**Kick-off: remote-controlled tracked slope mower**

Mowing contractors and road authorities cut banks, dams and cuttings where nobody should walk behind a machine. They need a radio-controlled tracked slope mower with a petrol engine and a 900 mm mulching deck. They run and repair the machines themselves, far from a workshop, so changing worn parts and setting the track tension must be jobs for ordinary hand tools. We plan 200 a year. It is a premium product: buyers pay for days worked.

What it must do:

- Mow along, up and down banks of 45 degrees, at 4 km/h or more on the level, cutting equally well in both directions so that it needn't turn on the slope.
- Set the cutting height from the handset, at least from 60 to 125 mm.
- Survive hidden stones and stumps. Blade tips stay under 96.5 m/s.
- Work two hours on a tank, with fuel reaching the engine at every working angle.
- Press on soft banks with no more than 20 kPa on average.
- Stop the blades and hold itself on the slope if the stop button is pressed, the radio is lost or a cover that opens without tools is lifted.

What it must fit:

- A trailer bed of 1,700 by 1,450 mm, with points for lashing down.
- 620 kg ready to work, for the crews' light trailers.
- 900 mm of height, to pass under branches and rails.
- One crane hook, for recovery.
- 12 V electrics, so that a service van can charge it.

We are a sheet, tube and welding shop with a few lathes. There is no money for press dies or die castings; one or two simple moulds or formers are possible. Final assembly is by hand, by a small team.

# The design

**What a 45 degree bank asks**

I budget 502 kg, but my tally of the pieces comes nearer 558 kg, so I size with the higher figure until a machine is weighed. Straight up 45 degrees, the pull is 558 × 9.81 × 0.707 = 3.9 kN, or 1.94 kN a track before rolling resistance. Across the slope, the tracks' centres are 1,160 mm apart, so it tips when the centre of gravity is 580 mm high. I aim for 390 mm, which would carry it to 56 degrees. Heavy pieces go as low as they can.

**Where the drive goes, and what rises**

The rotor needs all the width between the tracks. With the sprockets at idler height, 144 mm, their axles would run through the deck. I put the sprockets at 420 mm at one end, so each track becomes a triangle and the drive units lie above the deck. The ground run is 1,226 mm; on two 150 mm tracks that gives 5,474 N / 0.368 m² = 15 kPa.

The cutting height has three possible answers. Raising the whole body on the tracks lifts every kilogram just where I want it low. Raising only the deck leaves the engine behind: the blade belt spans 300 mm, and 45 mm either way from the middle would skew it 8.5 degrees. So engine, deck and rotor rise together on an inner frame, and the blade belt never notices. The traction belt takes the movement instead. It spans 860 mm, so 45 mm skews it only 3 degrees, which deep grooves, keepers and a flanged idler are there to hold; that is to be run at both ends of the lift.

The inner frame hangs on four 180 mm arms, tied as a parallelogram. One self-locking 12 V actuator lifts it through 50 to 140 mm of cut. The load is about 130 kg, or 1.3 kN, against a rated 4.5 kN.

**Power and traction**

I considered electric track motors. Two sprockets at 360 N m and 83 rpm need 6.3 kW, which is over 500 A at 12 V. A second, high-voltage system is no gift to a contractor's fitter. I buy two hydrostatic transaxles of the ride-on mower kind, each with pump, motor, gears and spring-applied brake. At the track's 160 mm working radius, 360 N m gives 2.25 kN against the 1.94 needed before rolling resistance. The 40:1 reduction from 3,300 rpm gives 5 km/h.

The engine is a bought 16.5 kW vertical-shaft V-twin. Climbing 45 degrees at 4 km/h takes 4.3 kW at the tracks, perhaps 6 kW at the engine, and leaves some 10 kW for the rotor. Pulleys of 152 and 250 mm turn the rotor at about 2,000 rpm: 210 rad/s × 0.45 m = 94.5 m/s at the tips.

The blade spindle and the traction countershaft are the same unit: a C45 shaft on two sealed 6205 bearings in a turned housing. That makes 400 alike a year and one spare to stock. All three belts have a spring-loaded idler whose arm has a 10 mm square hole, so a 3/8 inch ratchet lets the belt off.

**Meeting stones**

Two blades of 450 HB wear steel swing on 25 mm bushes and fold back when they hit. At speed each pulls outward with about 0.46 kg × 0.357 m × 210² = 7.2 kN, which keeps it straight in grass. A solid shredding bar turns above them, inside a stainless ring of 460 mm radius, 10 mm outside the tips. For cutting both ways, both ends are open, each with four hinged steel flaps and two slit rubber sheets whose slits don't coincide. A square tube across each end of the deck meets tall stumps before the flaps' rod does.

**The undercarriage**

Each side is a pair of laser-cut plates 95 mm apart, 6.35 mm inside and 4.76 mm outside, tied by spacers and fixed axles. Five road wheels and a carrier roller are one turned piece, so there are twelve alike. On a side slope the load enters at the ground, so two of the inner plate's mounts sit only 160 mm up.

An idler turned from solid would start as a 23 kg billet. Instead I spin dishes from 3 mm sheet over one former and weld two to a hub, with a ring tying them just inside the track's horns.

When the machine drives toward its sprocket end, the rated pull comes round the tension idler on both runs: 2 × 2.25 = 4.5 kN. The recoil spring, of 14 mm wire, is therefore caged at that force: about 178 N/mm × 25 mm. It gives 24 mm more when a stone gets in. The cage also lets a fitter slacken the track by turning the screw, without releasing the spring. A hatch gives room for the ratchet and a pointer shows the setting.

**Frame, skins and fuel**

At 200 a year, laser, press brake, saw and welding jig do most of the steelwork. The outer frame is S235 tube, with 38 × 63.5 mm side rails. A bridge across it carries the actuator and the lifting eye. Resting freely on its posts, with the machine on the hook, a plain tube would see about 240 MPa. Lifting gear should bear twice its load without yielding, and 480 MPa is beyond even S355. The actuator leaves no room for a deeper tube, but above it, between the hood's flanks, there is some. So the eye's foot runs along the tube as a rib, 370 mm long and 25 mm high, and both are S355. Twice the load then gives about 290 MPa, at the rib's ends. Side walls are 3 mm sheet; hood and guards are 1.5 mm, perforated where air must pass. Bearing seats and splines are turned or broached.

The tank is our one moulded piece: rotomoulded HDPE, 14 litres. Its weighted pickup follows the fuel downhill, and roll-over vents stand at opposite corners.

**Leads and stopping**

The controller sits in a sealed box in the console, with a keyed plug for each lead. Control leads to engine and clutch run on top of the sheet tunnel that covers the traction belt, then hang free to follow the lift. The stop circuit has two channels. Each runs through the button, the receiver's stop output and the hood switch to its own relay, and the relays lie in series. Without either, the clutch brakes the rotor, the track brakes set and the engine stops.

**Building and mending it**

The frame is welded first. Then come transaxles, countershaft, battery, inner frame and engine, and the deck and rotor from below. Tank, electrics, walls, tracks, hood and guards follow. In service the hood opens 85 degrees on gas springs, and a 260 × 170 mm hatch in the deck reaches the clutch. The traction belt lies above the clutch, so the clutch comes off before that belt can be changed. One crankshaft drives both. If the clutch won't come off with ordinary hand tools, its fit on the shaft must change.

**Check against the brief**

- Cut: 900 mm, met. Height 50 to 140 mm, met.
- Both directions: both ends are open alike; an equal cut is to be tested.
- Speed: 5 km/h, met on paper.
- Climbing 45 degrees: 0.3 kN a track is left for rolling resistance. Whether that is enough must be measured by towing, and the transaxles geared lower if it isn't. Grip is to be tested.
- Standing on 45 degrees: to be tested on a tilt table. Facing up or down, a centre of gravity 390 mm high must lie within 223 mm of the ground run's middle; its place is still to be worked out.
- Engine lubrication at 45 degrees: to be confirmed with its supplier and tested.
- Tip speed: 94.5 m/s at 3,300 rpm, but the limit comes at 3,370, which an unloaded engine can pass. Not met until the governor is set to hold it below that, or the spindle pulley is made larger.
- Stones and stumps: the blades fold back; impact and thrown objects are to be tested.
- Ground pressure: 15 kPa, met.
- Length: 1,538 mm with the tensioners fully out; width 1,310 mm; both met. Height: 800 mm at the highest cut, met.
- Mass: about 558 kg against 620, and 11% over my own budget. That is a tally with a tenth to spare, so the limit isn't proven. To be weighed with tank and oil full.
- Two hours: at two-thirds load, 16.5 × 0.67 × 0.33 / 0.74 = 4.9 l/h, or 2.8 hours. To be tested, as is the fuel pickup at every angle.
- Stopping, and holding on the slope: each brake must hold 310 N m at the sprocket. To be tested.
- Lashing: four eyes, met. Crane: one lifting eye, on a bridge that bears twice the load, met on paper. The eye is reached with the hood open; its strength, and whether the machine hangs level, are to be tested.
- 12 V: met, with a 16 A charging socket in the console.
- Hand tools: blades (two 18 mm spanners) and track tension (24 mm socket), met; changes of belts, tracks and wheels are to be tried on the first machine.
- Tooling: one former and one tank mould, no press dies or die castings of our own, met.
- Cost: not costed.

Weak spots remain. The belts are single mower belts loaded above industrial ratings, so they are wear parts. Their life stays open: it must be worked out with their maker, and the drives given wider or double belts if it is too short. If the traction or pump belt breaks on a bank, the machine can roll away with its brakes off. So a speed sensor on each pump must open the stop circuit when the pump loses step with the engine; whether the brakes then catch the machine is to be tested. That need is missed so far. Still to be worked out are where the sensors read the pumps, how their leads enter the controller, whose 13 sockets are all taken, and how much belt slip they allow before they trip. The tank's corner lies near an exhaust flange; with nothing between them, I estimate up to 86 °C there with the wall dry. That is too hot for a polyethylene petrol tank, so a zinc-plated steel shield stands round that corner, with 11 to 14 mm of air behind it. Whether the wall then stays cool enough is to be measured on the first machine. There are no track encoders, so straight running relies on the handset's trim. The tracks also reach 205 mm beyond the cut on each side, so passes must overlap.

The model that follows doesn't yet have the pump sensors, and they hold up its release.

design.py (build123d, millimetres) builds the pieces and their assembly, and ends with product, the parts list, where each made piece names the folder of its shop programs. Its other words: bodies: what moves as one, the first standing still; joins: how the copies of a body hold; joints: a tree, each at 0 in the pose drawn; stops: copies that meet at the end of a range; loops: pins that close a linkage; couples: gears, screws, belts and cables; followers: pushed along until they touch; rolls: how it runs on the floor; springs: their two ends; cables: drawn only; order: each copy with the way it comes from, and how far; show: about six seconds of the product at work; along: threaded on before the wire is fixed; bends: pressed aside as the other moves; yearly: how many are made in a year; spec: the ratings, loads, sizes and flows of such a product; drives: what moves each axis. Part 1 of 5:

FILE: design.py
"""Radio-controlled tracked slope mower with a petrol engine and a 900 mm mulching deck.

The body and both track frames are one rigid whole. Engine, deck and rotor ride in it on an inner frame
that hangs on a parallelogram. x runs across, y from the engine end to the hood end, z up.
"""
import math
from contextlib import contextmanager
from functools import cache

from build123d import *
from build123d.topology import SkipClean


X, Y, Z = Vector(1, 0, 0), Vector(0, 1, 0), Vector(0, 0, 1)
SIDES = {"Right": 1, "Left": -1}

# Stock
SKIN, LINER, SHEET, PLATE, THICK, SLAB, BLOCK = 1.52, 2.28, 3.04, 4.76, 6.35, 9.53, 12.7
TUBE, TUBE_WALL, SMALL_TUBE, SMALL_WALL, TUBE_R = 38.1, 3, 31.75, 2.3, 4.5
PITCH = {3: 0.5, 4: 0.7, 5: 0.8, 6: 1, 8: 1.25, 10: 1.5, 12: 1.75, 16: 2}
CLEAR = {3: 3.2, 4: 4.5, 5: 5.5, 6: 6.6, 8: 9, 10: 11, 12: 13}  # ISO 273
CLINCH_HOLE, RIVET_HOLE, RIVET_L = {4: 5.4, 6: 8.7}, {5: 7, 6: 9}, 11
BEARINGS = {6004: (20, 27, 42, 12), 2204: (20, 28.6, 47, 18), 6205: (25, 33.6, 52, 15)}  # bore, inner ring, outside, width
FIT, SLIP, END_FLOAT = 0.01, 0.02, 0.5  # a pressed bearing ring (k5, M7), a sliding one (g6, G7), and the room before its shoulder

# Tracks: 150 x 72 rubber track with steel links
TRACK_X, TRACK_W, CARCASS, LUG_H, HORN_H, CORD = 580, 150, 16, 26.5, 26, 7
TEETH, SPROCKET_R, SPROCKET = 14, 153, (555, 420)
WHEEL_R, WHEEL_W, WHEEL_PITCH, HUB_W, GROOVE_W, GROOVE_R = 56.5, 84, 198, 64, 52, 28
IDLER_R = 101.5
RUN_Z = CARCASS + LUG_H
IDLER, CORNER, CARRIER = (-626, RUN_Z + IDLER_R), (600, RUN_Z + IDLER_R), (-2, 367)
ROAD_WHEELS = [(k * WHEEL_PITCH, RUN_Z + WHEEL_R) for k in range(-2, 3)]
GAP, FORK_W = 95, 94  # between the plates, and across the tension fork
PLATE_IN, PLATE_OUT = TRACK_X - GAP / 2, TRACK_X + GAP / 2
PLATE_HULL = [(-590, 146, 83), (620, 123, 60), (*SPROCKET, 120)]
SPACERS = [(-494, 231), (-476, 100), (-259, 303), (-229, 194), (356, 448), (660, 242)]
MOUNTS = [(-217, 303), (305, 303), (260, 386)]
INNER_MOUNTS = [(-150, 303), (470, 303), (-1.5 * WHEEL_PITCH, 160), (1.5 * WHEEL_PITCH, 160)]  # the low pair takes the side load on a slope
SPIGOT_D, SPIGOT_FLAT, SPIGOT_L, FORK_SPIGOT_L = 16, 6.5, 6, 12  # a D-shaped end that locates an axle or spacer and keeps it from turning
FLANGE_BOLTS, FLANGE_HOLE, FLANGE_D, FLANGE_T, FLANGE_TOP = 64, 70, 112, 20, 26.5
FLANGE_PLAY = 2  # every way, so that the outboard bearing sits where the transaxle's axle puts it
SPROCKET_PCD, SPROCKET_PILOT, SPROCKET_FLANGE, SPROCKET_HUB_L, SPROCKET_BOSS = 82, 50, 12, 42, 22
SPLINES, SPLINE_ROOT, SPLINE_D, SPLINE_W, AXLE_D = 6, 26, 32, 6, 38  # ISO 14 spline 6 x 26 x 32 on the transaxle's axle
HUB_COLLAR = 3
NAME_AT, NAME_L, NAME_H, NAME_SCREWS = (302, 200), 412, 100, (326, 74)

# Tensioner, along its axis from the idler's centre
FORK_TILT, YOKE_S, YOKE_T, TRUNNION_S = 15, 136, 19.05, 394
CHANNEL_W, CHANNEL_H, CHANNEL_FROM, CHANNEL_TO, SLIDER_FROM, SLIDER_TO = 40, 15, -20, 156, -28, 150
RECOIL, TAKE_UP, LET_OFF = 24, 18, 45  # a new track holds the idler 17 mm further back than drawn, with the pointer at its mark
# The spring is caged at 4.5 kN, which the transaxle's rated pull puts on the idler; 8.9 kN at full recoil
TRACK_SPRING = dict(wire=14, outer=80, active_coils=7.5, free_length=195, fitted_length=170)
SPRING_S, STEM_END = YOKE_S + YOKE_T / 2, YOKE_S - YOKE_T / 2
SEAT_S, SEAT_T, STEM_D, ADJUSTER_L = SPRING_S + TRACK_SPRING["fitted_length"] + SKIN, 11, 25, 180
SIGHT_S, SIGHT_L, SIGHT_W = 212, 90, 7  # the slot in which the pointer shows
HATCH_AT, HATCH_SIZE, HATCH_SCREWS = (541, -34), (170, 160), (140, 134)

# Outer frame
WALL_X, END_Y, UPPER_Z, LOWER_Z = 495, 688, 387, 303
TUBE_Y, INSIDE_Y, SILL_Z = END_Y - TUBE / 2, END_Y - TUBE, UPPER_Z + TUBE / 2
RAIL_H, RAIL_Z = 63.5, 345
RAIL_OUT = WALL_X - BLOCK
RAIL_X, RAIL_IN, RAIL_TOP = RAIL_OUT - TUBE / 2, RAIL_OUT - TUBE, RAIL_Z + RAIL_H / 2
BRIDGE_Y, BRIDGE_Z, BRIDGE_WALL, LIFTING_EYE_H, RIB_L, RIB_H = 135, 561, 4, 45, 370, 25
TUNNEL_X, TUNNEL_Z, TUNNEL_END, HANGER_X = 140, 450, -75, 80
TIE_HOLES = [(x, y) for x in (-105, -75, -45, -15) for y in (-50, 30)]  # for the ties of the engine's leads
EYE_X, EYE_AT, EYE_D, EYE_HOLE = 385, (701, 363), 76, 40
SILL_SCREWS, GUARD_FEET, CHIN_SCREW = (-360, -240, 240, 360), (-114, 114), (0,)
STRIP_Z, STRIP_H, STRIP_T, STRIP_WALL, STRIP_SCREWS = 303, 19.05, 12.7, 1.5, [132.5 * (k - 3.5) for k in range(8)]
CURTAIN_T, CURTAIN_HEM, SLIT_TOP, SLIT_PITCH, SLITS = 3, 24, 282, 58, 16

CUT, CUT_LOW, CUT_HIGH = 117.5, 50, 140
RISE = CUT - (CUT_LOW + CUT_HIGH) / 2
ARM_L, LEVER_L, SHAFT_D, SHAFT_Z, SHAFT_YS = 180, 90, 31.75, 283, (-560, 200)
ARM_TILT = math.degrees(math.asin(RISE / ARM_L))
ARM_REACH = math.sqrt(ARM_L**2 - RISE**2)
PIN_D, PIN_L, BUSH_D, PLAY = 12, 16, 16, 0.6  # ISO 7379 shoulder screws in bronze bushes
COLLAR = PIN_L - SLAB - 2 * PLAY
SHAFT_END, ARM_X = RAIL_IN - PIN_L + PLAY, 410
HANGER_IN = ARM_X - PIN_L + PLAY
RAM_X, RAM_Y, RAM_TOP, RAM_FOOT, RAM_EYE = -190, 150, 518, 228, 26
RAM_PIN = 40
RAM_CHEEK = (RAM_PIN - PLAY - THICK) / 2

# Inner frame, deck and rotor
DECK_Z, DECK_X, DECK_Y, SKIRT_Z = 205, 470, 620, 105
INNER_X, INNER_Z, INNER_TOP = HANGER_IN - SMALL_TUBE / 2, DECK_Z + SMALL_TUBE / 2, DECK_Z + SMALL_TUBE
CROSS_YS, BASE_TOP = (-400, -110, 110, 400), INNER_TOP + THICK
RING_R, RING_H, RING_BOLT_Y, DECK_BOLT_X = 460, 55, 160, 300
FLAP_Y, FLAP_Z, FLAP_ROD, FLAPS = 554, 182, 12.7, 4
DECK_HATCH_AT, DECK_OPENING, DECK_HATCH_SCREWS = (0, -295), (260, 170), (290, 150)  # under the clutch
CUT_D, BLADE_R, BLADE_W, BAR_L = 900, 290, 70, 780
HOUSING_L, HOUSING_D, HOUSING_FLANGE, HOUSING_PCD, HOUSING_DROP, HOUSING_T = 100, 66, 112, 90, 46, 12
HUB_L, SHIM, KEY_W, KEY_L, DRIVE_BOLT_R = 42, 2, 8, 32, 30  # DIN 6885 key 8 x 7
SPINDLE_Z = BASE_TOP - HOUSING_DROP
CARRIER_Z = SPINDLE_Z - SHIM - HUB_L - THICK - SLAB
BLADE_GAP, BLADE_EYE = 0.5, 25

# Engine and belts
CRANK_Y, ENGINE_Z, ENGINE_BOLTS, POST_X = -300, 414, 180, 170
CRANK_D, CRANK_L, INCH_KEY, INCH_KEY_DEPTH, INCH_KEY_L = 28.575, 109.5, 6.35, 3.6, 95  # SAE J609 shaft 1-1/8 x 4-5/16
TORQUE_PIN = 150
COUNTER_Y, PUMP_X, PUMP_Y = 560, 200, 410
A_BELT, B_BELT, GROOVE_ANGLE = (13, 8), (17, 11), 36  # ISO 4184 sections A and B
TRACTION_D, PUMP_D, CLUTCH_D, SPINDLE_D = 150, 120, 152, 250  # over the belt's back
RIM_W, WIDE_RIM, GROOVE_LIP, KEEPER_R = 22, 26, 4, 88  # the traction belt runs in deep grooves, behind keepers
COUNTER_Z = TUNNEL_Z - HOUSING_DROP
ENGINE_BELT_Z = ENGINE_Z - 26
LOW_BELT_Z = ENGINE_BELT_Z - RISE
PUMP_BELT_Z = COUNTER_Z + HOUSING_L + SHIM + HUB_L - RIM_W / 2
BLADE_BELT_Z = SPINDLE_Z + HOUSING_L + SHIM + WIDE_RIM / 2
JOCKEY_R, JOCKEY_FLANGE, JOCKEY_ARM, JOCKEY_W = 51, 58, 90, 50
# The spring's eye and the knee on the way to it, each as a radius and an angle from the pulley, and the way that the eye's ear points
ARMS = {"Jockey arm": ((75, 112), (70, 138), -13), "Pump arm": ((125, 8), (100, 0), 109)}
JOCKEY_SPRING = dict(wire=3.4, outer=27, active_coils=24, free_length=125, fitted_length=190)  # 280 N
HOOK_EYE, EAR_R, ANCHOR_REACH, RATCHET = 5.5, 7, 30, 10  # a 3/8 inch ratchet in the arm's square lets the belt off
HOOK_SEAT, HOOK_SPAN = -0.5, JOCKEY_SPRING["fitted_length"] - 0.25  # from the arm's eye to the spring's end, and to the anchor's eye
# The engine turns clockwise seen from above, and each jockey lies on the run that leaves the driving pulley, the slack one.
# The springs turn the blade and traction arms clockwise and the pump arm anticlockwise, each into its belt.
# Pivot, the arm's heading, the arm, the spring's heading, the belt's height, the face that bears the post, the arm's swing
JOCKEYS = {
    "Blade": ((-100, -258), 86, "Jockey arm", 76, BLADE_BELT_Z, BASE_TOP, [-22, 8]),
    "Traction": ((-40, 334), 85, "Jockey arm", 89, LOW_BELT_Z, TUNNEL_Z - PLATE, [-15, 18]),
    "Pump": ((116, 384), 118, "Pump arm", 228, PUMP_BELT_Z, TUNNEL_Z, [-10, 14]),
}
CASE_BOLTS, FOOT_BOLTS = [(365, 362), (590, 400)], (510, 600)
SERVO_AT, SERVO_BOLTS, CASE_X = (400, 455), 36, 330

# Body
TOP_Z, HOOD_Z, HOOD_X, NOSE_Y = 716, 594, 492, 686
HINGE, HOOD_OPEN = (-210, 568), 85
COVER_LINE = [(-649, SILL_Z + 2 * SKIN), (-649, 480), (-587, 535), (-250, HOOD_Z)]
HOOD_LINE = [(-245, HOOD_Z), (214, HOOD_Z), (587, 627), (NOSE_Y, 558), (NOSE_Y, SILL_Z + 7)]
WALL_LINE = [(-690, 130), (713, 130), (713, 541), (588, 629), (214, 595), (-250, 595), (-590, 537), (-655, 482), (-655, 410), (-690, 410)]
WALL_SCREWS = [(-628, 439), (-402, 543), (-262, 534)]
SENSOR_SCREWS = [(-72, 530), (-52, 530)]
PIPE_AT = (-390, 478)
SILENCER_AT = (-335, 40)  # across, and above the engine's foot; at the highest cut it stays under the open hood's front edge
GUARD_PLAN = [(150, -687), (273, -470), (243, -195), (140, -75), (140, 68)]
GUARD_KNEE, GUARD_RAKE, RIM_WIDTH = 629, 78, 36
SPINE_TOP, SPINE_FOOT, SPINE_KNEE_X, SPINE_CHIN, WING_TOE = [(139, 77, 711), (134, 540)], (208, 70), 107, (55, 432), 48
SPINE_SCREWS = [(224, 92), (217, 194), (210, 254), (172, 545)]
HINGE_SCREWS = (288, 424)
HINGE_STUD = (459, 335)  # a flush stud under the wing's paint, which ties the wing to the end of the hinge's arm
FINE, COARSE = (10.5, 7.5), (12.5, 10)  # hexagonal perforations: pitch, across flats
FILLER, AERIAL, STOP_AT, FLASHER_Y = (375, -104), (-348, 170), (-186, 0), 20
LATCH_X, LATCH_Z, LATCH_SCREWS, KEEPER_SCREWS, HOOP_PIN, LATCH_OPEN = 466, 440, 17, (377, 397), 12, 40
BUFFER = (430, 674)
LAMP_L, LAMP_T, LAMP_EARS, LAMP_DROP, FRONT_LAMP_X, HOOD_LAMP = 200, 18, 70, 44, 228, (283, 497)
STRUT_FOOT, STRUT_HEAD = (-180, 458), (95, 563)
TANK_AT, TANK_SIZE, TANK_WALL, NECK_TOP = (336, -140, 352), (190, 500, 173), 4, 612  # 14 litres
NECK_D, NECK_ROOT, NECK_PITCH, NECK_DEPTH, NECK_BORE = 60, 55, 6, 18, 38  # buttress thread S60 x 6, formed by the mould
TANK_STRAPS, STRAP_W, TANK_GAP, PAD_L = (-265, -30), 24, 11, 100  # foam pads take up the moulding's scatter and its growth
BATTERY_Y, BATTERY_SIZE, BATTERY_RODS = 228, (166, 125, 175), 93
BOX_Y, BOX_SIZE, BOX_FEET, BOARD_SIZE, BOARD_SCREWS, BOARD_Z = -40, (200, 120, 70), (120, 60), (170, 100), (160, 90), 13
# The controller's leads, in two rows of sockets in the box's rear wall: the kind of socket, and the place of the header on the board
LEADS = {
    "left servo": ("Load", -72, 30), "stop button": ("Signal", -48, 30), "clutch": ("Load", -24, 30), "engine": ("Signal", 0, 30),
    "front lamps": ("Load", 24, 30), "right servo": ("Load", 48, 30), "hood lamps": ("Load", 72, 30),
    "actuator": ("Load", -60, 0), "receiver": ("Signal", -31, 0), "flasher": ("Signal", -10, 0), "minus": ("Supply", 19, 0), "plus": ("Supply", 29, 0), "hood switch": ("Signal", 60, 0),
}
SOCKET_PITCH, SOCKET_ROWS, SOCKET_THREAD, SOCKET_IN, PLUG_SEAT, PLUG_L = 24, ((7, 35), (6, 57)), 16, 13, 4.5, 38
SOCKETS = dict(zip(LEADS, [(SOCKET_PITCH * (k - (count - 1) / 2), z) for count, z in SOCKET_ROWS for k in range(count)]))
INTERLOCK_X, SWITCH_SIZE, SWITCH_SCREWS, MAGNET_Y, MAGNET_SIZE = 460, (36, 13, 24), 11, 172, (26, 36, 11)  # the hood switch and its magnet
MAGNET_SCREWS = [(INTERLOCK_X + s * 7, MAGNET_Y + 10) for s in (1, -1)]


# ---------------------------------------------------------------- sketches and features that many pieces share

UP = (Align.CENTER, Align.CENTER, Align.MIN)
DOWN = (Align.CENTER, Align.CENTER, Align.MAX)


def at(point, up=Z, along=None):
    return Plane(Vector(point), x_dir=along, z_dir=up).location


def polar(r, degrees, about=(0, 0)):
    return about[0] + r * math.cos(math.radians(degrees)), about[1] + r * math.sin(math.radians(degrees))


def grid(w, h, about=(0, 0)):
    return [(about[0] + i * w / 2, about[1] + j * h / 2) for i in (-1, 1) for j in (-1, 1)]


def outline(points, r=0, plane=Plane.XY):
    with BuildSketch(plane) as sketch:
        Polygon(*points, align=None)
        if r:
            fillet(sketch.vertices(), r)
    return sketch.sketch


def half_section(*points):
    """Radius and height of a turned piece, to be revolved about z."""
    return outline(points, plane=Plane.XZ)


def punch(d, points):
    with Locations(*points):
        Circle(d / 2, mode=Mode.SUBTRACT)


def drill(d, depth, spots):
    with Locations(*spots):
        Cylinder(d / 2, depth, align=DOWN, mode=Mode.SUBTRACT)


def boss(d, height, *spots):
    with Locations(*spots):
        Cylinder(d / 2, height, align=UP)


@cache
def blind_thread(d, depth):
    """The room of a tapped hole: thread, three pitches of core hole, drill point."""
    core, floor = round(d - PITCH[d], 1) / 2, -depth - 3 * PITCH[d]
    with BuildPart() as part:
        revolve(half_section((0, 0), (d / 2, 0), (d / 2, -depth), (core, -depth), (core, floor), (0, floor - 0.6 * core)), Axis.Z)
    return part.part


def tap(d, depth, spots):
    room = blind_thread(d, depth)
    with Locations(*spots):
        add(room, mode=Mode.SUBTRACT)


def keyway(bore, width, depth):
    with Locations(((bore / 2 + depth) / 2, 0)):
        Box(bore / 2 + depth, width, 400, mode=Mode.SUBTRACT)


def tube_section(w, h, plane, wall=TUBE_WALL, r=TUBE_R):
    with BuildSketch(plane) as sketch:
        RectangleRounded(w, h, r)
        RectangleRounded(w - 2 * wall, h - 2 * wall, r - wall, mode=Mode.SUBTRACT)
    return sketch.sketch


def spans(wheels):
    """The straight runs of a band round wheels (x, y, r), anticlockwise; r is negative where the band's back lies on the wheel."""
    runs = []
    for a, b in zip(wheels, wheels[1:] + wheels[:1]):
        out = math.degrees(math.atan2(b[1] - a[1], b[0] - a[0]) - math.acos((a[2] - b[2]) / math.dist(a[:2], b[:2])))
        runs.append((polar(a[2], out, a), polar(b[2], out, b), out))
    return runs


def hull(wheels, grow=0, plane=Plane.XY):
    wheels = [(x, y, r + grow) for x, y, r in wheels]
    runs = spans(wheels)
    with BuildSketch(plane) as sketch:
        with BuildLine():
            for (start, end, out), (onward, _, turned), wheel in zip(runs, runs[1:] + runs[:1], wheels[1:] + wheels[:1]):
                Line(start, end)
                ThreePointArc(end, polar(wheel[2], out + (turned - out) % 360 / 2, wheel), onward)
        make_face()
    return sketch.sketch


def sides_of(loop):
    return list(zip(loop, loop[1:] + loop[:1]))


def normal_of(loop):
    return sum((a.cross(b) for a, b in sides_of(loop)), Vector()).normalized()


def within(x, y, corners, margin=0):
    """Whether a point lies in a polygon, and that far from its sides."""
    inside = False
    for (ax, ay), (bx, by) in sides_of(corners):
        inside ^= (ay > y) != (by > y) and x < ax + (y - ay) * (bx - ax) / (by - ay)
        f = min(1, max(0, ((x - ax) * (bx - ax) + (y - ay) * (by - ay)) / ((bx - ax) ** 2 + (by - ay) ** 2)))
        if math.hypot(ax + f * (bx - ax) - x, ay + f * (by - ay) - y) < margin:
            return False
    return inside


def perforation(loop, field, size):
    """Hexagons in staggered rows over a field of one panel, clear of the panel's edges and bends. The rows are level, or run as size says."""
    (pitch, flats, *way), normal = size, normal_of(loop)
    row = way[0] if way else X if abs(normal.X) < 0.01 else Z.cross(normal)
    plane = Plane(loop[0], x_dir=row, z_dir=-normal if way and normal.cross(row).Z < 0 else normal)
    edge, area = ([tuple(plane.to_local_coords(Vector(p)))[:2] for p in points] for points in (loop, field))
    (x0, y0), rise = area[0], pitch * math.sqrt(3) / 2
    reach = round(max(math.dist(p, area[0]) for p in area) / rise) + 1
    centres = [(x0 + pitch * (i + j % 2 / 2 + 0.25), y0 + rise * (j + 0.5)) for j in range(-reach, reach) for i in range(-reach, reach)]
    cells = [[polar(flats / math.sqrt(3), 30 + 60 * k, c) for k in range(6)] for c in centres if within(*c, area) and within(*c, edge, flats / 2 + 6.5)]
    return [Wire.make_polygon([plane.origin + plane.x_dir * x + plane.y_dir * y for x, y in cell]) for cell in cells]


def shared_edge(parent, child):
    for a, b in sides_of(parent):
        u = (b - a).normalized()
        for c, d in sides_of(child):
            if max((p - a).cross(u).length for p in (c, d)) < 1e-3:
                low, high = sorted((p - a).dot(u) for p in (c, d))
                if min(high, (b - a).length) - max(low, 0) > 5:
                    return a, u, (0, (b - a).length), (low, high), (d - c).dot(u) > 0


def fold(t, out, panels, holes=(), vents=(), radius=None, datum=(0, 0, 0)):
    """Sheet metal feature. panels: the corners of each flat on the side that faces out (a fourth number rounds the corner);
    a panel that shares an edge with an earlier one is bent from it. holes: (point, diameter) or (point, width, end point).
    vents: (panel, field, perforation). The piece's origin is put at datum."""
    radius, datum = radius or t, Vector(datum)
    loops = [[Vector(*tuple(p)[:3]) - datum for p in panel] for panel in panels]
    if normal_of(loops[0]).dot(Vector(out)) < 0:
        loops[0].reverse()
    faces, bends = [], []
    for k, loop in enumerate(loops):
        if k:
            j, (a, u, own, other, backward) = next((j, edge) for j in range(k) if (edge := shared_edge(loops[j], loop)))
            if backward:
                loop.reverse()
        face = Face(Wire.make_polygon(loop))
        for p in (p for p in map(tuple, panels[k]) if len(p) > 3):
            face = face.fillet_2d(p[3], [face.vertices().sort_by_distance(Vector(p[:3]) - datum)[0]])
        faces.append(face)
        if k:
            n0, n1 = normal_of(loops[j]), normal_of(loop)
            angle = math.atan2(n0.cross(n1).dot(u), n0.dot(n1))
            r = radius + t * (angle > 0)
            setback, tangents = r * math.tan(abs(angle) / 2), []
            for i, inward, (low, high) in ((j, n0.cross(u), own), (k, u.cross(n1), other)):
                strip = [a + u * s + inward * w for s, w in ((low - 4, -1), (high + 4, -1), (high + 4, setback), (low - 4, setback))]
                faces[i] = faces[i].cut(Face(Wire.make_polygon(strip))).faces().sort_by(SortBy.AREA)[-1]
                tangents.append((i, a + inward * setback))
            bends.append((tangents, u, n0, angle, r, max(own[0], other[0]), min(own[1], other[1])))
    solids = []
    for tangents, u, n0, angle, r, low, high in bends:
        for i, origin in tangents:
            ends = [(Vector(v) - origin).dot(u) for v in faces[i].vertices() if (Vector(v) - origin).cross(u).length < 1e-3]
            low, high = max(low, min(ends)), min(high, max(ends))
        a, b = (tangents[0][1] + u * s for s in (low, high))
        root = Face(Wire.make_polygon([a, b, b - n0 * t, a - n0 * t]))
        solids.append(Solid.revolve(root, abs(math.degrees(angle)), Axis(a - n0 * math.copysign(r, angle), u * math.copysign(1, angle))))
    for k, (loop, face) in enumerate(zip(loops, faces)):
        plane = Plane(loop[0], z_dir=normal_of(loop))
        edge = [tuple(plane.to_local_coords(p))[:2] for p in loop]
        wires = [w for i, field, size in vents if i == k for w in perforation(loop, [Vector(p) - datum for p in field], size)]
        for point, d, *end in holes:
            x, y, depth = plane.to_local_coords(Vector(point) - datum)
            if abs(depth) < t + PLATE and within(x, y, edge):
                far = tuple(plane.to_local_coords(Vector(end[0]) - datum))[:2] if end else None
                wires.append((hull([(x, y, d / 2), (*far, d / 2)]).wire() if end else Wire.make_circle(d / 2).moved(Pos(x, y))).moved(plane.location))
        solids.append(Solid.extrude(Face(face.outer_wire(), wires), plane.z_dir * -t))
    with SkipClean():
        add(solids[0].fuse(*solids[1:], tol=1e-4) if bends else solids[0], clean=False)


def flange(a, b, way):
    a, b, way = Vector(a), Vector(b), Vector(way)
    return [a, b, (*(b + way), 3), (*(a + way), 3)]


def handed(part, side):
    """The left-hand twin of a right-hand piece."""
    if side > 0:
        return part
    with BuildPart() as twin:
        add(mirror(part, Plane.YZ, mode=Mode.PRIVATE), clean=False)
    return twin.part


# ---------------------------------------------------------------- standard parts

HEX = {4: (7, 2.8, 3.2, 5), 6: (10, 4, 5.2, 7), 8: (13, 5.3, 6.8, 9.2), 10: (16, 6.4, 8.4, 11.4), 12: (18, 7.5, 10.8, 14.4), 16: (24, 10, 14.8, 19.6)}  # flats, head, nut, lock nut
BUTTON = {3: (5.7, 1.65, 2), 4: (7.6, 2.2, 2.5), 5: (9.5, 2.75, 3), 6: (10.5, 3.3, 4), 8: (14, 4.4, 5)}  # head, height, key
SHOULDER = {8: (13, 5.5, 4, 6, 11), 12: (18, 9, 6, 10, 16)}  # head, height, key, thread, its length
WASHER, SHAFT_WASHER = {10: (10.5, 20, 2), 12: (13, 24, 2.5)}, (13, 35, 5)


def hexagon(flats, z=0):
    with BuildSketch(Plane.XY.offset(z)) as sketch:
        RegularPolygon(flats / 2, 6, major_radius=False)
    return sketch.sketch


@cache
def hex_bolt(d, length):
    flats, head = HEX[d][:2]
    with BuildPart() as part:
        extrude(hexagon(flats), head)
        revolve(half_section((flats / 2, head), (flats, head), (flats, head - flats * 0.29)), Axis.Z, mode=Mode.SUBTRACT)
        Cylinder(d / 2, length, align=DOWN)
    return part.part


@cache
def button_screw(d, length):
    head, height, key = BUTTON[d]
    with BuildPart() as part:
        with BuildSketch(Plane.XZ):
            with BuildLine():
                Polyline((0.2 * head, height), (0, height), (0, -length), (d / 2, -length), (d / 2, 0), (head / 2, 0), (head / 2, 0.15 * height))
                RadiusArc((head / 2, 0.15 * height), (0.2 * head, height), -0.55 * head)
            make_face()
        revolve(axis=Axis.Z)
        extrude(hexagon(key, height), -0.6 * height, mode=Mode.SUBTRACT)
    return part.part


@cache
def lock_nut(d):
    flats, _, body, height = HEX[d]
    with BuildPart() as part:
        extrude(hexagon(flats), body)
        Cylinder(0.45 * flats, height, align=UP)
        Hole(d / 2)
    return part.part


@cache
def clinch_nut(d):
    body, height = {4: (7.9, 2), 6: (11, 4)}[d]
    with BuildPart() as part:
        Cylinder(body / 2, height, align=UP)
        Cylinder(CLINCH_HOLE[d] / 2, 0.9, align=DOWN)
        Hole(d / 2)
    return part.part


@cache
def rivet_nut(d):
    with BuildPart() as part:
        Cylinder(RIVET_HOLE[d] / 2, RIVET_L, align=DOWN)  # without the collar that setting raises behind the wall
        Hole(d / 2)
    return part.part


@cache
def ring(bore, outside, height):
    with BuildPart() as part:
        Cylinder(outside / 2, height, align=UP)
        Hole(bore / 2)
    return part.part


@cache
def rod(d, length, align=UP):
    with BuildPart() as part:
        Cylinder(d / 2, length, align=align)
    return part.part


def inner_ring(size):
    bore, split, _, width = BEARINGS[size]
    return ring(bore, split, width)


def outer_ring(size):
    _, split, outside, width = BEARINGS[size]
    return ring(split + 0.6, outside, width)


@cache
def shoulder_screw(d, length):
    """ISO 7379."""
    head, height, key, size, tip = SHOULDER[d]
    with BuildPart() as part:
        Cylinder(head / 2, height, align=UP)
        Cylinder(d / 2, length, align=DOWN)
        Cylinder(size / 2, length + tip, align=DOWN)
        extrude(hexagon(key, height), -0.55 * height, mode=Mode.SUBTRACT)
    return part.part


@cache
def parallel_key(width, height, length):
    """DIN 6885 A; lies along z, its sole on x = 0."""
    with BuildPart() as part:
        with BuildSketch(Plane.YZ):
            SlotOverall(length, width, rotation=90)
        extrude(amount=height)
    return part.part


@cache
def make_hood_buffer():
    with BuildPart() as part:
        Cone(8.4, 10, 7, align=DOWN)
    return part.part


@cache
def make_panel_socket():
    """IEC 61076-2 M12 socket for an M16 x 1.5 hole; its contacts and their coding are left out."""
    with BuildPart() as part:
        extrude(hexagon(19), 4)
        boss(SOCKET_THREAD, SOCKET_IN, (0, 0, -SOCKET_IN))
        boss(12, 14, (0, 0, 0))
    return part.part


@cache
def cable_plug(d):
    with BuildPart() as part:
        revolve(half_section((6, 0), (d / 2, 0), (d / 2, 11), (d / 2 - 1.5, 12), (d / 2 - 0.5, 13), (d / 2 - 0.5, 28), (d / 2 - 3.5, PLUG_L), (0, PLUG_L), (0, 14 - PLUG_SEAT), (6, 14 - PLUG_SEAT)), Axis.Z)
    return part.part


# ---------------------------------------------------------------- undercarriage

TRACK_PATH = [(*SPROCKET, SPROCKET_R), (*CARRIER, WHEEL_R), (*IDLER, IDLER_R), (*CORNER, IDLER_R)]
TOOTH_PHASE = spans(TRACK_PATH)[-1][2] + 360 / TEETH * 2  # a tooth in the middle of the wrap


def fork_point(s, n=0):
    return polar(n, FORK_TILT + 90, polar(s, FORK_TILT, IDLER))


def track_stations():
    """A place every half pitch on the track's inner face, beginning at a sprocket tooth: z outward, x across."""
    runs, legs = spans(TRACK_PATH), []
    for wheel, (_, _, before), (start, end, out) in zip(TRACK_PATH, runs[-1:] + runs, runs):
        turn = (out - before) % 360
        legs.append((math.radians(turn) * (wheel[2] + CORD), lambda f, w=wheel, a=before, t=turn: (polar(w[2], a + f * t, w), a + f * t)))
        legs.append((math.dist(start, end), lambda f, p=start, q=end, a=out: ((p[0] + f * (q[0] - p[0]), p[1] + f * (q[1] - p[1])), a)))
    length = sum(leg[0] for leg in legs)
    count, stations = 2 * round(length / 72), []
    for k in range(count):
        s = (k * length / count + math.radians(TOOTH_PHASE - runs[-1][2]) * (SPROCKET_R + CORD)) % length
        for size, place in legs:
            if s <= size:
                point, out = place(s / size)
                stations.append(at((0, *point), (0, *polar(1, out)), X))
                break
            s -= size
    return stations


def lug(foot, tip, z0, z1):
    """A tapered block; foot and tip are (from x, to x, length)."""
    with BuildPart() as part:
        for (x0, x1, length), z in ((foot, z0), (tip, z1)):
            with BuildSketch(Plane.XY.offset(z)):
                with Locations(((x0 + x1) / 2, 0)):
                    Rectangle(abs(x1 - x0), length)
        loft(ruled=True)
    return part.part.solid()


@cache
def make_track():
    edge, stations = TRACK_W / 2 - 0.5, track_stations()
    wide = [lug((s * 26, s * edge, 24), (s * 42, s * 73, 9), CARCASS - 2, RUN_Z) for s in (1, -1)]
    narrow = [lug((s * 37, s * edge, 24), (s * 51, s * 73, 9), CARCASS - 2, RUN_Z) for s in (1, -1)]
    centre = [lug((-25, 25, 27), (-15, 15, 10), CARCASS - 2, RUN_Z)]
    horns = [lug((s * 9, s * 24, 24), (s * 12, s * 19, 10), 2, -HORN_H) for s in (1, -1)]
    blocks = [block.moved(place) for k, place in enumerate(stations) for block in (wide, narrow + centre + horns)[k % 2]]
    with BuildPart() as part, SkipClean():
        extrude(hull(TRACK_PATH, CARCASS, Plane.YZ), TRACK_W / 2, both=True)
        extrude(hull(TRACK_PATH, 0, Plane.YZ), TRACK_W / 2, both=True, mode=Mode.SUBTRACT)
        for side in (1, -1):  # the edges are thinner than the running strip
            extrude(hull(TRACK_PATH, 5, Plane.YZ.offset(side * 49)), side * TRACK_W, mode=Mode.SUBTRACT)
        with Locations(*stations[::2]):
            Box(25, 41, 44, mode=Mode.SUBTRACT)
        add(blocks, clean=False)
    return part.part


def track_plate_sketch():
    with BuildSketch() as sketch:
        add(hull(PLATE_HULL))
        with Locations(Pos(*IDLER) * Rot(Z=FORK_TILT)):
            Rectangle(2 * (SLIDER_TO + LET_OFF), CHANNEL_W + 1.2, mode=Mode.SUBTRACT)
        punch(CLEAR[12], MOUNTS)
        punch(28, [fork_point(TRUNNION_S)])
    return sketch.sketch


TIES = [*SPACERS, *ROAD_WHEELS, CARRIER, CORNER]  # the spacers and axles that tie the two plates together


def spigot_hole():
    with BuildSketch() as sketch:
        Circle(SPIGOT_D / 2 + 0.15)
        split(bisect_by=Plane.YZ.offset(SPIGOT_FLAT + 0.15), keep=Keep.BOTTOM)
    return sketch.sketch


@cache
def make_outer_plate():
    blank = track_plate_sketch()
    with BuildPart() as part:
        with BuildSketch(Plane.YZ):
            add(blank)
            punch(CLEAR[10], TIES)
            punch(FLANGE_HOLE, [SPROCKET])
            punch(10 + 2 * FLANGE_PLAY, grid(FLANGE_BOLTS, FLANGE_BOLTS, SPROCKET))
            punch(CLINCH_HOLE[6], [fork_point(*p) for p in grid(*HATCH_SCREWS, HATCH_AT)])
            punch(4, grid(*NAME_SCREWS, NAME_AT))
            with Locations(fork_point(*HATCH_AT)):
                RectangleRounded(120, 112, 10, rotation=FORK_TILT, mode=Mode.SUBTRACT)  # for the ratchet
            with Locations(fork_point(SIGHT_S + SIGHT_L / 2)):
                Rectangle(SIGHT_L, SIGHT_W, rotation=FORK_TILT, mode=Mode.SUBTRACT)
            punch(10, [(510, 220)])  # for the paint line's hook
            punch(5, [fork_point(SIGHT_S + 36, 12)])  # marks the pointer's place with a new track
        extrude(amount=PLATE)
    return part.part


@cache
def make_inner_plate():
    blank, hole = track_plate_sketch(), spigot_hole()
    windows = [[(-170, 160), (200, 160), (200, 340), (60, 340), (-100, 255), (-170, 255)], [(380, 170), (600, 170), (600, 255), (380, 255)]]
    with BuildPart() as part:
        with BuildSketch(Plane.YZ):
            add(blank)
            with Locations(*TIES):
                add(hole, mode=Mode.SUBTRACT)
            punch(50, [SPROCKET])
            punch(CLEAR[12], INNER_MOUNTS)
            for window in windows:
                add(outline(window, 20), mode=Mode.SUBTRACT)
        extrude(amount=THICK)
    return part.part


@cache
def make_hatch():
    with BuildPart() as part:
        with BuildSketch(Plane.YZ):
            RectangleRounded(*HATCH_SIZE, 10)
            punch(CLEAR[6], grid(*HATCH_SCREWS))
        extrude(amount=SHEET)
    return part.part


@cache
def make_name_plate():
    a, b, h = NAME_L / 2, NAME_L / 2 - 28, NAME_H / 2
    with BuildPart() as part:
        with BuildSketch(Plane.YZ):
            add(outline([(-a, 0), (-b, -h), (b, -h), (a, 0), (b, h), (-b, h)], 12))
            punch(CLEAR[4], grid(*NAME_SCREWS))
        extrude(amount=SHEET)
    return part.part


def ends(length):
    return [at((0, 0, s * length / 2), s * Z) for s in (1, -1)]


def symmetric(*points):
    """A half section whose other end is the mirror of this one."""
    return half_section(*points, *((r, -z) for r, z in reversed(points)))


def tie_bar(length, spigots, *profile):
    """A bar between two plates, tapped at both ends. spigots: their lengths at the lower and the upper end; profile: from a shoulder to the middle."""
    end, r = length / 2, SPIGOT_D / 2
    low, high = ([(0, end + spigot), (r - 0.5, end + spigot), (r, end + spigot - 0.5), (r, end), *profile] if spigot else [(0, end), *profile] for spigot in spigots)
    with BuildPart() as part:
        revolve(half_section(*high, *((x, -z) for x, z in reversed(low))), Axis.Z)
        for spigot, face in zip(spigots, reversed(ends(length))):
            tap(10, 23 + spigot, [face * Pos(Z=spigot)])
            if spigot:
                with Locations(Pos(X=SPIGOT_FLAT + r) * face * Pos(Z=spigot / 2)):
                    Box(SPIGOT_D, SPIGOT_D, spigot, mode=Mode.SUBTRACT)
    return part.part


@cache
def make_plate_spacer():
    r, end = 19.05 / 2, GAP / 2
    return tie_bar(GAP, (SPIGOT_L, 0), (r - 0.5, end), (r, end - 0.5))


def make_mount_sleeve():
    return ring(12.7, 22.225, GAP)


STAND_OFF_L = PLATE_IN - THICK - WALL_X - SHEET


@cache
def make_stand_off():
    r = 31.75 / 2
    with BuildPart() as part:
        revolve(symmetric((CLEAR[12] / 2, STAND_OFF_L / 2), (r - 0.5, STAND_OFF_L / 2), (r, STAND_OFF_L / 2 - 0.5)), Axis.Z)
    return part.part


def wheel_axle(length, spigots):
    """The inner rings stand still and slide on it, so that the wheel's shoulders alone set the bearings' distance."""
    bore, _, _, width = BEARINGS[6004]
    seat, end, collar = (bore - SLIP) / 2, length / 2, HUB_W / 2 - width - END_FLOAT
    return tie_bar(length, spigots, (seat - 0.5, end), (seat, end - 0.5), (seat, collar), (12.4, collar), (12.7, collar - 0.3))


@cache
def make_axle():
    return wheel_axle(GAP, (SPIGOT_L, 0))


@cache
def make_fork_axle():
    return wheel_axle(FORK_W, (FORK_SPIGOT_L, FORK_SPIGOT_L))


def make_wheel_spacer():
    return ring(20.4, 25.4, (GAP - HUB_W) / 2 - 0.3)  # takes the wheel's side load to the plate


@cache
def make_guide_disc():
    """Spaces the tension idler in its fork, and guides the fork's end on the inner faces of the plates."""
    return flanged_sleeve(20.2, 26, (FORK_W - HUB_W) / 2 - 5.2, 76.2, 5, 0.5)


def wheel_bore():
    """From the middle out: the shoulder, the seat of a 6004 bearing and its lead-in."""
    _, _, outside, width = BEARINGS[6004]
    seat, end = (outside - FIT) / 2, HUB_W / 2
    return (18, end - width), (seat, end - width), (seat, end - 0.5), (seat + 0.5, end)


@cache
def make_road_wheel():
    face, rim = WHEEL_W / 2, WHEEL_R - 4
    with BuildPart() as part:
        revolve(symmetric(*wheel_bore(), (rim - 4, HUB_W / 2), (rim, face - 6), (rim, face), (WHEEL_R - 1, face), (WHEEL_R, face - 1), (WHEEL_R, GROOVE_W / 2), (GROOVE_R, GROOVE_W / 2)), Axis.Z)
    return part.part


DISH_SEAT, DISH_HOLE, TIE_RING_D, TIE_RING_WALL = 6, 52, 139.7, 3


@cache
def make_idler_hub():
    r, end = DISH_HOLE / 2 - 0.1, HUB_W / 2
    with BuildPart() as part:
        revolve(symmetric(*wheel_bore(), (r - 0.5, end), (r, end - 0.5), (r, DISH_SEAT), (31, DISH_SEAT)), Axis.Z)
    return part.part


def dish_line():
    """The hollow side of an idler's dish, from the hub to the rim."""
    web, rim = GROOVE_W / 2 - DISH_SEAT + SHEET, IDLER_R - SHEET
    with BuildLine(Plane.XZ) as line:
        FilletPolyline((DISH_HOLE / 2, SHEET), (40, SHEET), (62, web), (rim, web), (rim, 45 - DISH_SEAT), radius=4)
    return line.wire()


@cache
def make_idler_dish():
    inside = dish_line()
    outside = max((inside.offset_2d(SHEET, side=side, closed=False) for side in (Side.LEFT, Side.RIGHT)), key=lambda w: w.bounding_box().max.X)
    tips = [Edge.make_line(p, min((outside @ 0, outside @ 1), key=lambda q: (q - p).length)) for p in (inside @ 0, inside @ 1)]
    with BuildPart() as part:
        revolve(Face(Wire([*inside.edges(), *outside.edges(), *tips])), Axis.Z)
    return part.part


@cache
def make_idler_ring():
    """Ties the two dishes together just under the track's horns, so that their welds at the hub are spared the bending."""
    with BuildPart() as part:
        Cylinder(TIE_RING_D / 2, GROOVE_W)
        Hole(TIE_RING_D / 2 - TIE_RING_WALL)
        drill(10, 2 * TIE_RING_WALL, [Rot(Z=120 * k) * at((TIE_RING_D / 2, 0, 0), X) for k in range(3)])  # drains
    return part.part


SPROCKET_BOLTS = [polar(SPROCKET_PCD / 2, 45 + 90 * k) for k in range(4)]


@cache
def make_sprocket():
    with BuildPart() as part:
        with BuildSketch():
            Circle(SPROCKET_R)
            tooth = outline([(SPROCKET_R - 6, -19), (SPROCKET_R + 18, -10), (SPROCKET_R + 18, 10), (SPROCKET_R - 6, 19)], 4)
            with PolarLocations(0, TEETH):
                add(tooth)
            punch(SPROCKET_PILOT + 0.3, [(0, 0)])
            punch(CLEAR[10], SPROCKET_BOLTS)
            punch(66, [polar(98, 360 / 7 * k) for k in range(7)])
        extrude(amount=BLOCK)
    return part.part


def spline_teeth(play=0):
    """The outline of the spline's teeth, with their roots inside the core."""
    root, tip, w = SPLINE_ROOT / 2 - 2, SPLINE_D / 2 + 5 * play, (SPLINE_W + play) / 2
    return [polar(y, 360 * k / SPLINES + 90, polar(x, 360 * k / SPLINES)) for k in range(SPLINES) for x, y in ((root, -w), (tip, -w), (tip, w), (root, w))]


SPLINE_PLAY = 0.03


@cache
def make_sprocket_hub():
    pilot, end = SPROCKET_PILOT / 2, SPROCKET_HUB_L
    with BuildPart() as part:
        revolve(half_section(*hub_bore(SPLINE_ROOT, -SPROCKET_BOSS, end), (pilot - 1, -SPROCKET_BOSS), (pilot, 1 - SPROCKET_BOSS), (pilot, 0), (52.5, 0), (53, 0.5), (53, SPROCKET_FLANGE), (pilot, SPROCKET_FLANGE), (pilot, end - 1), (pilot - 1, end)), Axis.Z)
        extrude(outline(spline_teeth(SPLINE_PLAY)), end, both=True, mode=Mode.SUBTRACT)
        drill(10, SPROCKET_FLANGE, [(*p, SPROCKET_FLANGE) for p in SPROCKET_BOLTS])
    return part.part


@cache
def make_hub_collar():
    """The end bolt clamps the hub through it and the bearing's inner ring."""
    bore, step, rim = 20.1 / 2, 14, 44.45 / 2
    with BuildPart() as part:
        revolve(half_section((bore + 0.5, 0), (step - 0.5, 0), (step, 0.5), (step, HUB_COLLAR), (rim, HUB_COLLAR), (rim, 2 * HUB_COLLAR), (bore, 2 * HUB_COLLAR), (bore, 0.5)), Axis.Z)
    return part.part


HUB_X = TRACK_X - BLOCK / 2 - SPROCKET_FLANGE
JOURNAL_X, FLANGE_X = HUB_X + SPROCKET_HUB_L + 2 * HUB_COLLAR, PLATE_OUT - FLANGE_T


@cache
def make_bearing_flange():
    """The self-aligning bearing slides in its bore."""
    _, _, outside, width = BEARINGS[2204]
    seat, spigot, top, floor = (outside + SLIP) / 2, FLANGE_HOLE / 2 - FLANGE_PLAY, FLANGE_TOP, JOURNAL_X + width + FLANGE_PLAY - FLANGE_X
    with BuildPart() as part:
        revolve(half_section((seat + 0.5, 0), (FLANGE_D / 2 - 0.5, 0), (FLANGE_D / 2, 0.5), (FLANGE_D / 2, FLANGE_T), (spigot, FLANGE_T), (spigot, top - 0.5), (spigot - 0.5, top), (16, top), (16, floor), (seat, floor), (seat, 0.5)), Axis.Z)
        drill(10, FLANGE_T, [(*p, FLANGE_T) for p in grid(FLANGE_BOLTS, FLANGE_BOLTS)])
    return part.part


@cache
def make_axle_cap():
    """Snaps into the bearing flange, over the axle's end bolt."""
    back = JOURNAL_X + BEARINGS[2204][3] + FLANGE_PLAY - FLANGE_X - FLANGE_TOP - 0.1
    with BuildPart() as part:
        revolve(half_section((14.5, back - 1), (15.6, back - 1), (16.4, back), (15.9, back), (15.9, 0), (17.5, 0), (17.5, 2), (15.5, 2), (15, 13), (13, 15), (0, 15), (0, 13.5), (13.2, 12.5), (14.5, 0)), Axis.Z)
    return part.part


@cache
def make_fork_slider():
    hole = spigot_hole()
    with BuildPart() as part:
        with BuildSketch():
            with Locations(((SLIDER_FROM + SLIDER_TO) / 2, 0)):
                RectangleRounded(SLIDER_TO - SLIDER_FROM, CHANNEL_W, 2)
            add(hole, mode=Mode.SUBTRACT)
            punch(CLEAR[10], [(YOKE_S, 0)])
        extrude(amount=BLOCK)
    return part.part


@cache
def make_fork_channel():
    w, start, end = CHANNEL_W / 2, CHANNEL_FROM, CHANNEL_TO
    web = [(start, -w, 0), (end, -w, 0), (end, w, 0), (start, w, 0)]
    with BuildPart() as part:
        fold(LINER, -Z, [web, flange(*web[:2], Z * CHANNEL_H), flange(*web[2:], Z * CHANNEL_H)], holes=[((s, 0, 0), CLEAR[10]) for s in (0, YOKE_S)])
    return part.part


YOKE_H = 76.2


@cache
def make_fork_yoke():
    with BuildPart() as part:
        Box(YOKE_T, YOKE_H, FORK_W)
        drill(STEM_D, YOKE_T, [at((YOKE_T / 2, 0, 0), X)])
        tap(10, 21, ends(FORK_W))
    return part.part


GUIDE_R, GUIDE_SLEEVE, GUIDE_FLOOR, CAGE_BOLT_L = 38.1, 49, 4, 60

@cache
def make_spring_guide():
    """A bolt in the stem draws the yoke down the spring and cages it; the sleeve's end stops the recoil."""
    end, stop, stem, sleeve = STEM_END - SEAT_S, SPRING_S + RECOIL - SEAT_S, STEM_D / 2 - 0.15, GUIDE_SLEEVE / 2
    with BuildPart() as part:
        revolve(half_section((0, end), (stem - 1, end), (stem, end + 1), (stem, stop), (sleeve - 1, stop), (sleeve, stop + 1), (sleeve, 0), (GUIDE_R, 0), (GUIDE_R, SEAT_T - 0.5), (GUIDE_R - 0.5, SEAT_T),
                             (8.5, SEAT_T), (8.5, GUIDE_FLOOR), (0, GUIDE_FLOOR)), Axis.Z)
        tap(12, CAGE_BOLT_L - 2, [at((0, 0, end), -Z)])
    return part.part


@cache
def make_pointer():
    """Its eye is clamped between spring and seat, and its finger reaches along the spring into the outer plate's slot."""
    side, tip, w, r = 43.5, SIGHT_S + TAKE_UP - SEAT_S, SIGHT_W / 2 - 0.5, GUIDE_R
    eye = [(side, w, 0), (side - 8, w, 0), (side - 8, r - 4, 0, 24), (4 - r, r - 4, 0, 24), (4 - r, 4 - r, 0, 24), (side - 8, 4 - r, 0, 24), (side - 8, -w, 0), (side, -w, 0)]
    finger = [(side, -w, 0), (side, w, 0), (side, w, tip + SKIN), (side, -w, tip + SKIN)]
    with BuildPart() as part:
        fold(SKIN, Z, [eye, finger, [*finger[2:], (side + 8.5, -w, tip + SKIN), (side + 8.5, w, tip + SKIN)]], [((0, 0, 0), GUIDE_SLEEVE + 0.5)])
    return part.part


@cache
def make_trunnion():
    end, shoulder = GAP / 2 + PLATE, GAP / 2 - 0.2
    with BuildPart() as part:
        revolve(symmetric((0, end), (13.1, end), (13.85, end - 0.75), (13.85, shoulder), (18.55, shoulder), (19.05, shoulder - 0.5)), Axis.Z)
        drill(16, 40, [at((20, 0, 0), X)])
    return part.part


def coil(spring):
    return ring(spring["outer"] - 2 * spring["wire"], spring["outer"], spring["fitted_length"])


def make_track_spring():
    return coil(TRACK_SPRING)


# ---------------------------------------------------------------- outer frame


def end_tube(top=(), outside=(), inside=()):
    """Lies along x, with the machine's end toward +y; the arguments are the holes for its rivet nuts."""
    with BuildPart() as part:
        extrude(tube_section(TUBE, TUBE, Plane.YZ), WALL_X, both=True)
        for d, spots in ((6, [(x, 0, TUBE / 2) for x in top]), (5, [at((x, TUBE / 2, z), Y) for x, z in outside]), (6, [at((x, -TUBE / 2, 0), -Y) for x in inside])):
            if spots:
                drill(RIVET_HOLE[d], 2 * TUBE_WALL, spots)
        drill(5.5, 2 * TUBE_WALL, [at((60, 0, -TUBE / 2), -Z)])  # vent
    return part.part


def lamp_screws(x):
    return [s * x + e * LAMP_EARS for s in (1, -1) for e in (1, -1)]


@cache
def make_upper_engine_tube():
    return end_tube(top=SILL_SCREWS + GUARD_FEET)


@cache
def make_lower_engine_tube():
    return end_tube(inside=lamp_screws(FRONT_LAMP_X))


@cache
def make_upper_hood_tube():
    return end_tube(top=SILL_SCREWS + CHIN_SCREW, outside=[(s * LATCH_X, z - UPPER_Z) for s in (1, -1) for z in KEEPER_SCREWS], inside=lamp_screws(HOOD_LAMP[0]))


@cache
def make_lower_hood_tube():
    return end_tube()


@cache
def make_tube_plug():
    with BuildPart() as part:
        with BuildSketch():
            RectangleRounded(31.9, 31.9, 3)
            punch(10, [(0, 0)])
        extrude(amount=SLAB)
    return part.part


@cache
def make_curtain_rail():
    with BuildPart() as part:
        Box(2 * WALL_X - 20, SLAB, 25.4)
        drill(6, SLAB, [at((x, SLAB / 2, 0), Y) for x in STRIP_SCREWS])
    return part.part


@cache
def make_lashing_eye():
    y, z = EYE_AT
    with BuildSketch() as opening:
        with Locations((3, 0)):
            Circle(EYE_HOLE / 2)
        split(bisect_by=Plane.YZ.offset(END_Y + 9 - y))
    with BuildPart() as part:
        with BuildSketch(Plane.YZ):
            Circle(EYE_D / 2)
            add(outline([(INSIDE_Y + 6 - y, LOWER_Z + TUBE / 2 - z), (-8, LOWER_Z + TUBE / 2 - z), (-8, 36), (INSIDE_Y + 6 - y, 36)]))
            with Locations((TUBE_Y - y, UPPER_Z - z + 10)):
                Rectangle(TUBE, TUBE + 20, mode=Mode.SUBTRACT)
            add(opening.sketch, mode=Mode.SUBTRACT)
        extrude(amount=BLOCK / 2, both=True)
    return part.part


@cache
def make_rail_cap():
    with BuildPart() as part:
        with BuildSketch(Plane.XZ):
            RectangleRounded(56, 104, 4)
            punch(26, [(0, 0)])
        extrude(amount=PLATE / 2, both=True)
    return part.part


def side_rail(straps=()):
    with BuildPart() as part:
        extrude(tube_section(TUBE, RAIL_H, Plane.XZ), INSIDE_Y - PLATE, both=True)
        drill(16, RAIL_H, [(0, y, RAIL_H / 2) for y in FOOT_BOLTS])
        if straps:
            drill(RIVET_HOLE[6], 2 * TUBE_WALL, [(0, y, RAIL_H / 2) for y in straps])
    return part.part


def make_rail_sleeve():
    return ring(10.875, 15.875, RAIL_H)  # keeps a bolt from crushing the tube; its welds are dressed flush


@cache
def make_right_rail():
    return side_rail(TANK_STRAPS)


@cache
def make_left_rail():
    return side_rail()


@cache
def make_front_mount():
    (y0, z), (y1, _), (yl, zl), (ys, zs) = MOUNTS[0], INNER_MOUNTS[0], INNER_MOUNTS[2], STRUT_FOOT
    with BuildPart() as part:
        with BuildSketch(Plane.YZ):
            add(outline([(yl - 22, zl - 22), (yl + 22, zl - 22), (y0 - 8, z - 22), (y1 + 22, z - 22), (y1 + 22, RAIL_Z), (ys + 14, zs + 14), (ys - 14, zs + 14), (y0 - 22, RAIL_Z), (yl - 44, RAIL_Z)], 8))
            punch(12, [MOUNTS[0], *INNER_MOUNTS[::2]])
            punch(6, [STRUT_FOOT])
        extrude(amount=BLOCK)
    return part.part


@cache
def make_rear_mount():
    (y0, top), (y1, z), (yl, zl) = MOUNTS[2], *INNER_MOUNTS[1::2]
    with BuildPart() as part:
        with BuildSketch(Plane.YZ):
            add(outline([(y0 - 22, z - 22), (yl - 22, zl - 22), (yl + 22, zl - 22), (yl + 60, z - 22), (y1 + 22, z - 22), (y1 + 22, RAIL_Z), (y0 + 90, RAIL_Z), (y0 + 22, top + 22), (y0 - 22, top + 22)], 8))
            punch(12, [*MOUNTS[1:], *INNER_MOUNTS[1::2]])
        extrude(amount=BLOCK)
    return part.part


def eye_plate(length, width, bore, r=17, t=SLAB):
    """A lug with its eye on the origin and its root toward +z."""
    with BuildPart() as part:
        with BuildSketch(Plane.YZ):
            add(hull([(0, 0, r), (width / 2 - 3, length - 3, 3), (3 - width / 2, length - 3, 3)]))
            punch(bore, [(0, 0)])
        extrude(amount=t / 2, both=True)
    return part.part


@cache
def make_pivot_lug():
    return eye_plate(RAIL_Z + 15 - SHAFT_Z, 70, BUSH_D, 20)


@cache
def make_ram_lug():
    return eye_plate(BRIDGE_Z - TUBE / 2 - RAM_TOP, 38, 12.3, 15, THICK)


@cache
def make_lifting_eye():
    """Its foot runs along the bridge as a rib, which makes it deeper where the hook bends it most."""
    foot, top, end = LIFTING_EYE_H, LIFTING_EYE_H - RIB_H, RIB_L / 2
    with BuildPart() as part:
        with BuildSketch(Plane.YZ):
            add(hull([(0, 0, 30), (37, foot - 3, 3), (-37, foot - 3, 3)]))
            add(outline([(-end, foot - 5), (45 - end, top), (end - 45, top), (end, foot - 5), (end, foot), (-end, foot)]))
            punch(36, [(0, 0)])
        extrude(amount=BLOCK / 2, both=True)
    return part.part


def post(length, size=TUBE, wall=TUBE_WALL):
    with BuildPart() as part:
        extrude(tube_section(size, size, Plane.XY, wall), length)
        drill(5.5, 2 * wall, [at((0, size / 2, length / 2), Y)])  # vent
    return part.part


@cache
def make_bridge_post():
    return post(BRIDGE_Z - TUBE / 2 - RAIL_TOP)


@cache
def make_tunnel_hanger():
    return post(BRIDGE_Z - TUBE / 2 - TUNNEL_Z, SMALL_TUBE, SMALL_WALL)


FLOOR_SCREWS, RECEIVER_SCREWS, FUSE_X, FUSE_SCREWS = (-150, 150), 70, 250, 50


def bridge_holes():
    behind = [at((x + s * half, TUBE / 2, 0), Y) for x, half in ((AERIAL[0], RECEIVER_SCREWS), (FUSE_X, FUSE_SCREWS)) for s in (1, -1)]
    return [at((x, -TUBE / 2, 0), -Y) for x in FLOOR_SCREWS] + behind


@cache
def make_bridge():
    with BuildPart() as part:
        extrude(tube_section(TUBE, TUBE, Plane.YZ, BRIDGE_WALL), RAIL_OUT, both=True)
        drill(RIVET_HOLE[6], 2 * BRIDGE_WALL, bridge_holes())
        drill(4, 2 * BRIDGE_WALL, [at((INTERLOCK_X + s * SWITCH_SCREWS, TUBE / 2, 0), Y) for s in (1, -1)])
    return part.part


ENGINE_KEEPERS = [polar(KEEPER_R, heading) for heading in (-20, 200)]
COUNTER_KEEPERS = [polar(KEEPER_R, heading, (0, COUNTER_Y)) for heading in (20, 160)]


def housing_bolts(y):
    return [polar(HOUSING_PCD / 2, 45 + 90 * k, (0, y)) for k in range(4)]


@cache
def make_tunnel():
    """Carries countershaft, transaxles and battery, and covers the traction belt as far as the engine."""
    front, low = TUNNEL_END, LOWER_Z
    top = [(-TUNNEL_X, front, TUNNEL_Z), (TUNNEL_X, front, TUNNEL_Z), (TUNNEL_X, INSIDE_Y, TUNNEL_Z), (-TUNNEL_X, INSIDE_Y, TUNNEL_Z)]
    flanks = [[(x, front, TUNNEL_Z), (x, INSIDE_Y, TUNNEL_Z), (x, INSIDE_Y, low), (x, INSIDE_Y - 50, low), (x, 350, 335), (x, 110, TUNNEL_Z - 40), (x, front, TUNNEL_Z - 40, 10)] for x in (TUNNEL_X, -TUNNEL_X)]
    holes = [((0, COUNTER_Y, TUNNEL_Z), HOUSING_D + 0.4), *(((*p, TUNNEL_Z), CLEAR[8]) for p in housing_bolts(COUNTER_Y) + COUNTER_KEEPERS)]
    holes += [((*p, TUNNEL_Z), CLEAR[6]) for p in TIE_HOLES + [(s * BATTERY_RODS, BATTERY_Y) for s in (1, -1)]] + [((s * TUNNEL_X, *p), CLEAR[10]) for s in (1, -1) for p in CASE_BOLTS]
    with BuildPart() as part:
        fold(PLATE, Z, [top, *flanks], holes, radius=5, datum=(0, COUNTER_Y, TUNNEL_Z))
    return part.part


TRAY_IN, TRAY_SCREW_Z, TANK_TOP = TANK_AT[0] - TANK_SIZE[0] / 2 - TANK_GAP, TANK_AT[2] + 24, TANK_AT[2] + TANK_SIZE[2]
TRAY_END = TANK_AT[1] - TANK_SIZE[1] / 2 - TANK_GAP - SHEET
# The heat shield's screws, each as its place on the tray's lips and the way its head faces
SHIELD_SCREWS = [((300, TRAY_END, TANK_AT[2] + 11), -Y), ((372, TRAY_END, TANK_AT[2] + 11), -Y), ((TRAY_IN, -335, TRAY_SCREW_Z), -X)]


@cache
def make_tank_tray():
    z, (y0, y1) = TANK_AT[2] - SHEET, (TANK_AT[1] + s * (TANK_SIZE[1] / 2 + TANK_GAP + SHEET) for s in (-1, 1))
    floor = [(TRAY_IN, y0, z), (RAIL_IN, y0, z), (RAIL_IN, y1, z), (TRAY_IN, y1, z)]
    lips = [flange((x, y0 + 9, z), (x, y1 - 9, z), Z * h) for x, h in ((TRAY_IN, 40), (RAIL_IN, 22))]
    lips += [flange((TRAY_IN + 40, y, z), (RAIL_IN - 40, y, z), Z * 50) for y in (y0, y1)]
    holes = [((TRAY_IN, y, TRAY_SCREW_Z), CLINCH_HOLE[6]) for y in TANK_STRAPS] + [((TANK_AT[0], TANK_AT[1] + s * 120, z), 120) for s in (1, -1)]
    holes += [(p, CLINCH_HOLE[6]) for p, _ in SHIELD_SCREWS]
    with BuildPart() as part:
        fold(SHEET, -Z, [floor, *lips], holes, radius=3.2, datum=TANK_AT)
    return part.part


# ---------------------------------------------------------------- lift and inner frame


@cache
def make_bush():
    r, bore = (BUSH_D + 0.08) / 2, (PIN_D + 0.16) / 2  # the bore closes to 0.1 of play when it is pressed in
    with BuildPart() as part:
        revolve(half_section((bore + 0.3, -COLLAR), (11, -COLLAR), (11, 0), (r, 0), (r, SLAB - 0.5), (r - 0.3, SLAB), (bore + 0.3, SLAB), (bore, SLAB - 0.3), (bore, 0.3 - COLLAR)), Axis.Z)
    return part.part


@cache
def make_lift_shaft():
    with BuildPart() as part:
        Cylinder(SHAFT_D / 2, 2 * SHAFT_END)
        tap(10, 19, ends(2 * SHAFT_END))
    return part.part


def lift_arm(*eyes):
    with BuildPart() as part:
        with BuildSketch(Plane.YZ):
            for eye in eyes:
                add(hull([(0, 0, 27), (*eye, 15)]))
            punch(SHAFT_D + 0.3, [(0, 0)])
            punch(10, eyes)
        extrude(amount=SLAB)
    return part.part


@cache
def make_lift_arm():
    return lift_arm((ARM_L, 0))


@cache
def make_lift_crank():
    return lift_arm((ARM_L, 0), (0, LEVER_L))


@cache
def make_tie_rod():
    length = SHAFT_YS[1] - SHAFT_YS[0]
    with BuildPart() as part:
        with BuildSketch(Plane.YZ):
            add(hull([(0, 0, 15), (length, 0, 15)]))
            punch(BUSH_D, [(0, 0), (length, 0)])
        extrude(amount=SLAB)
    return part.part
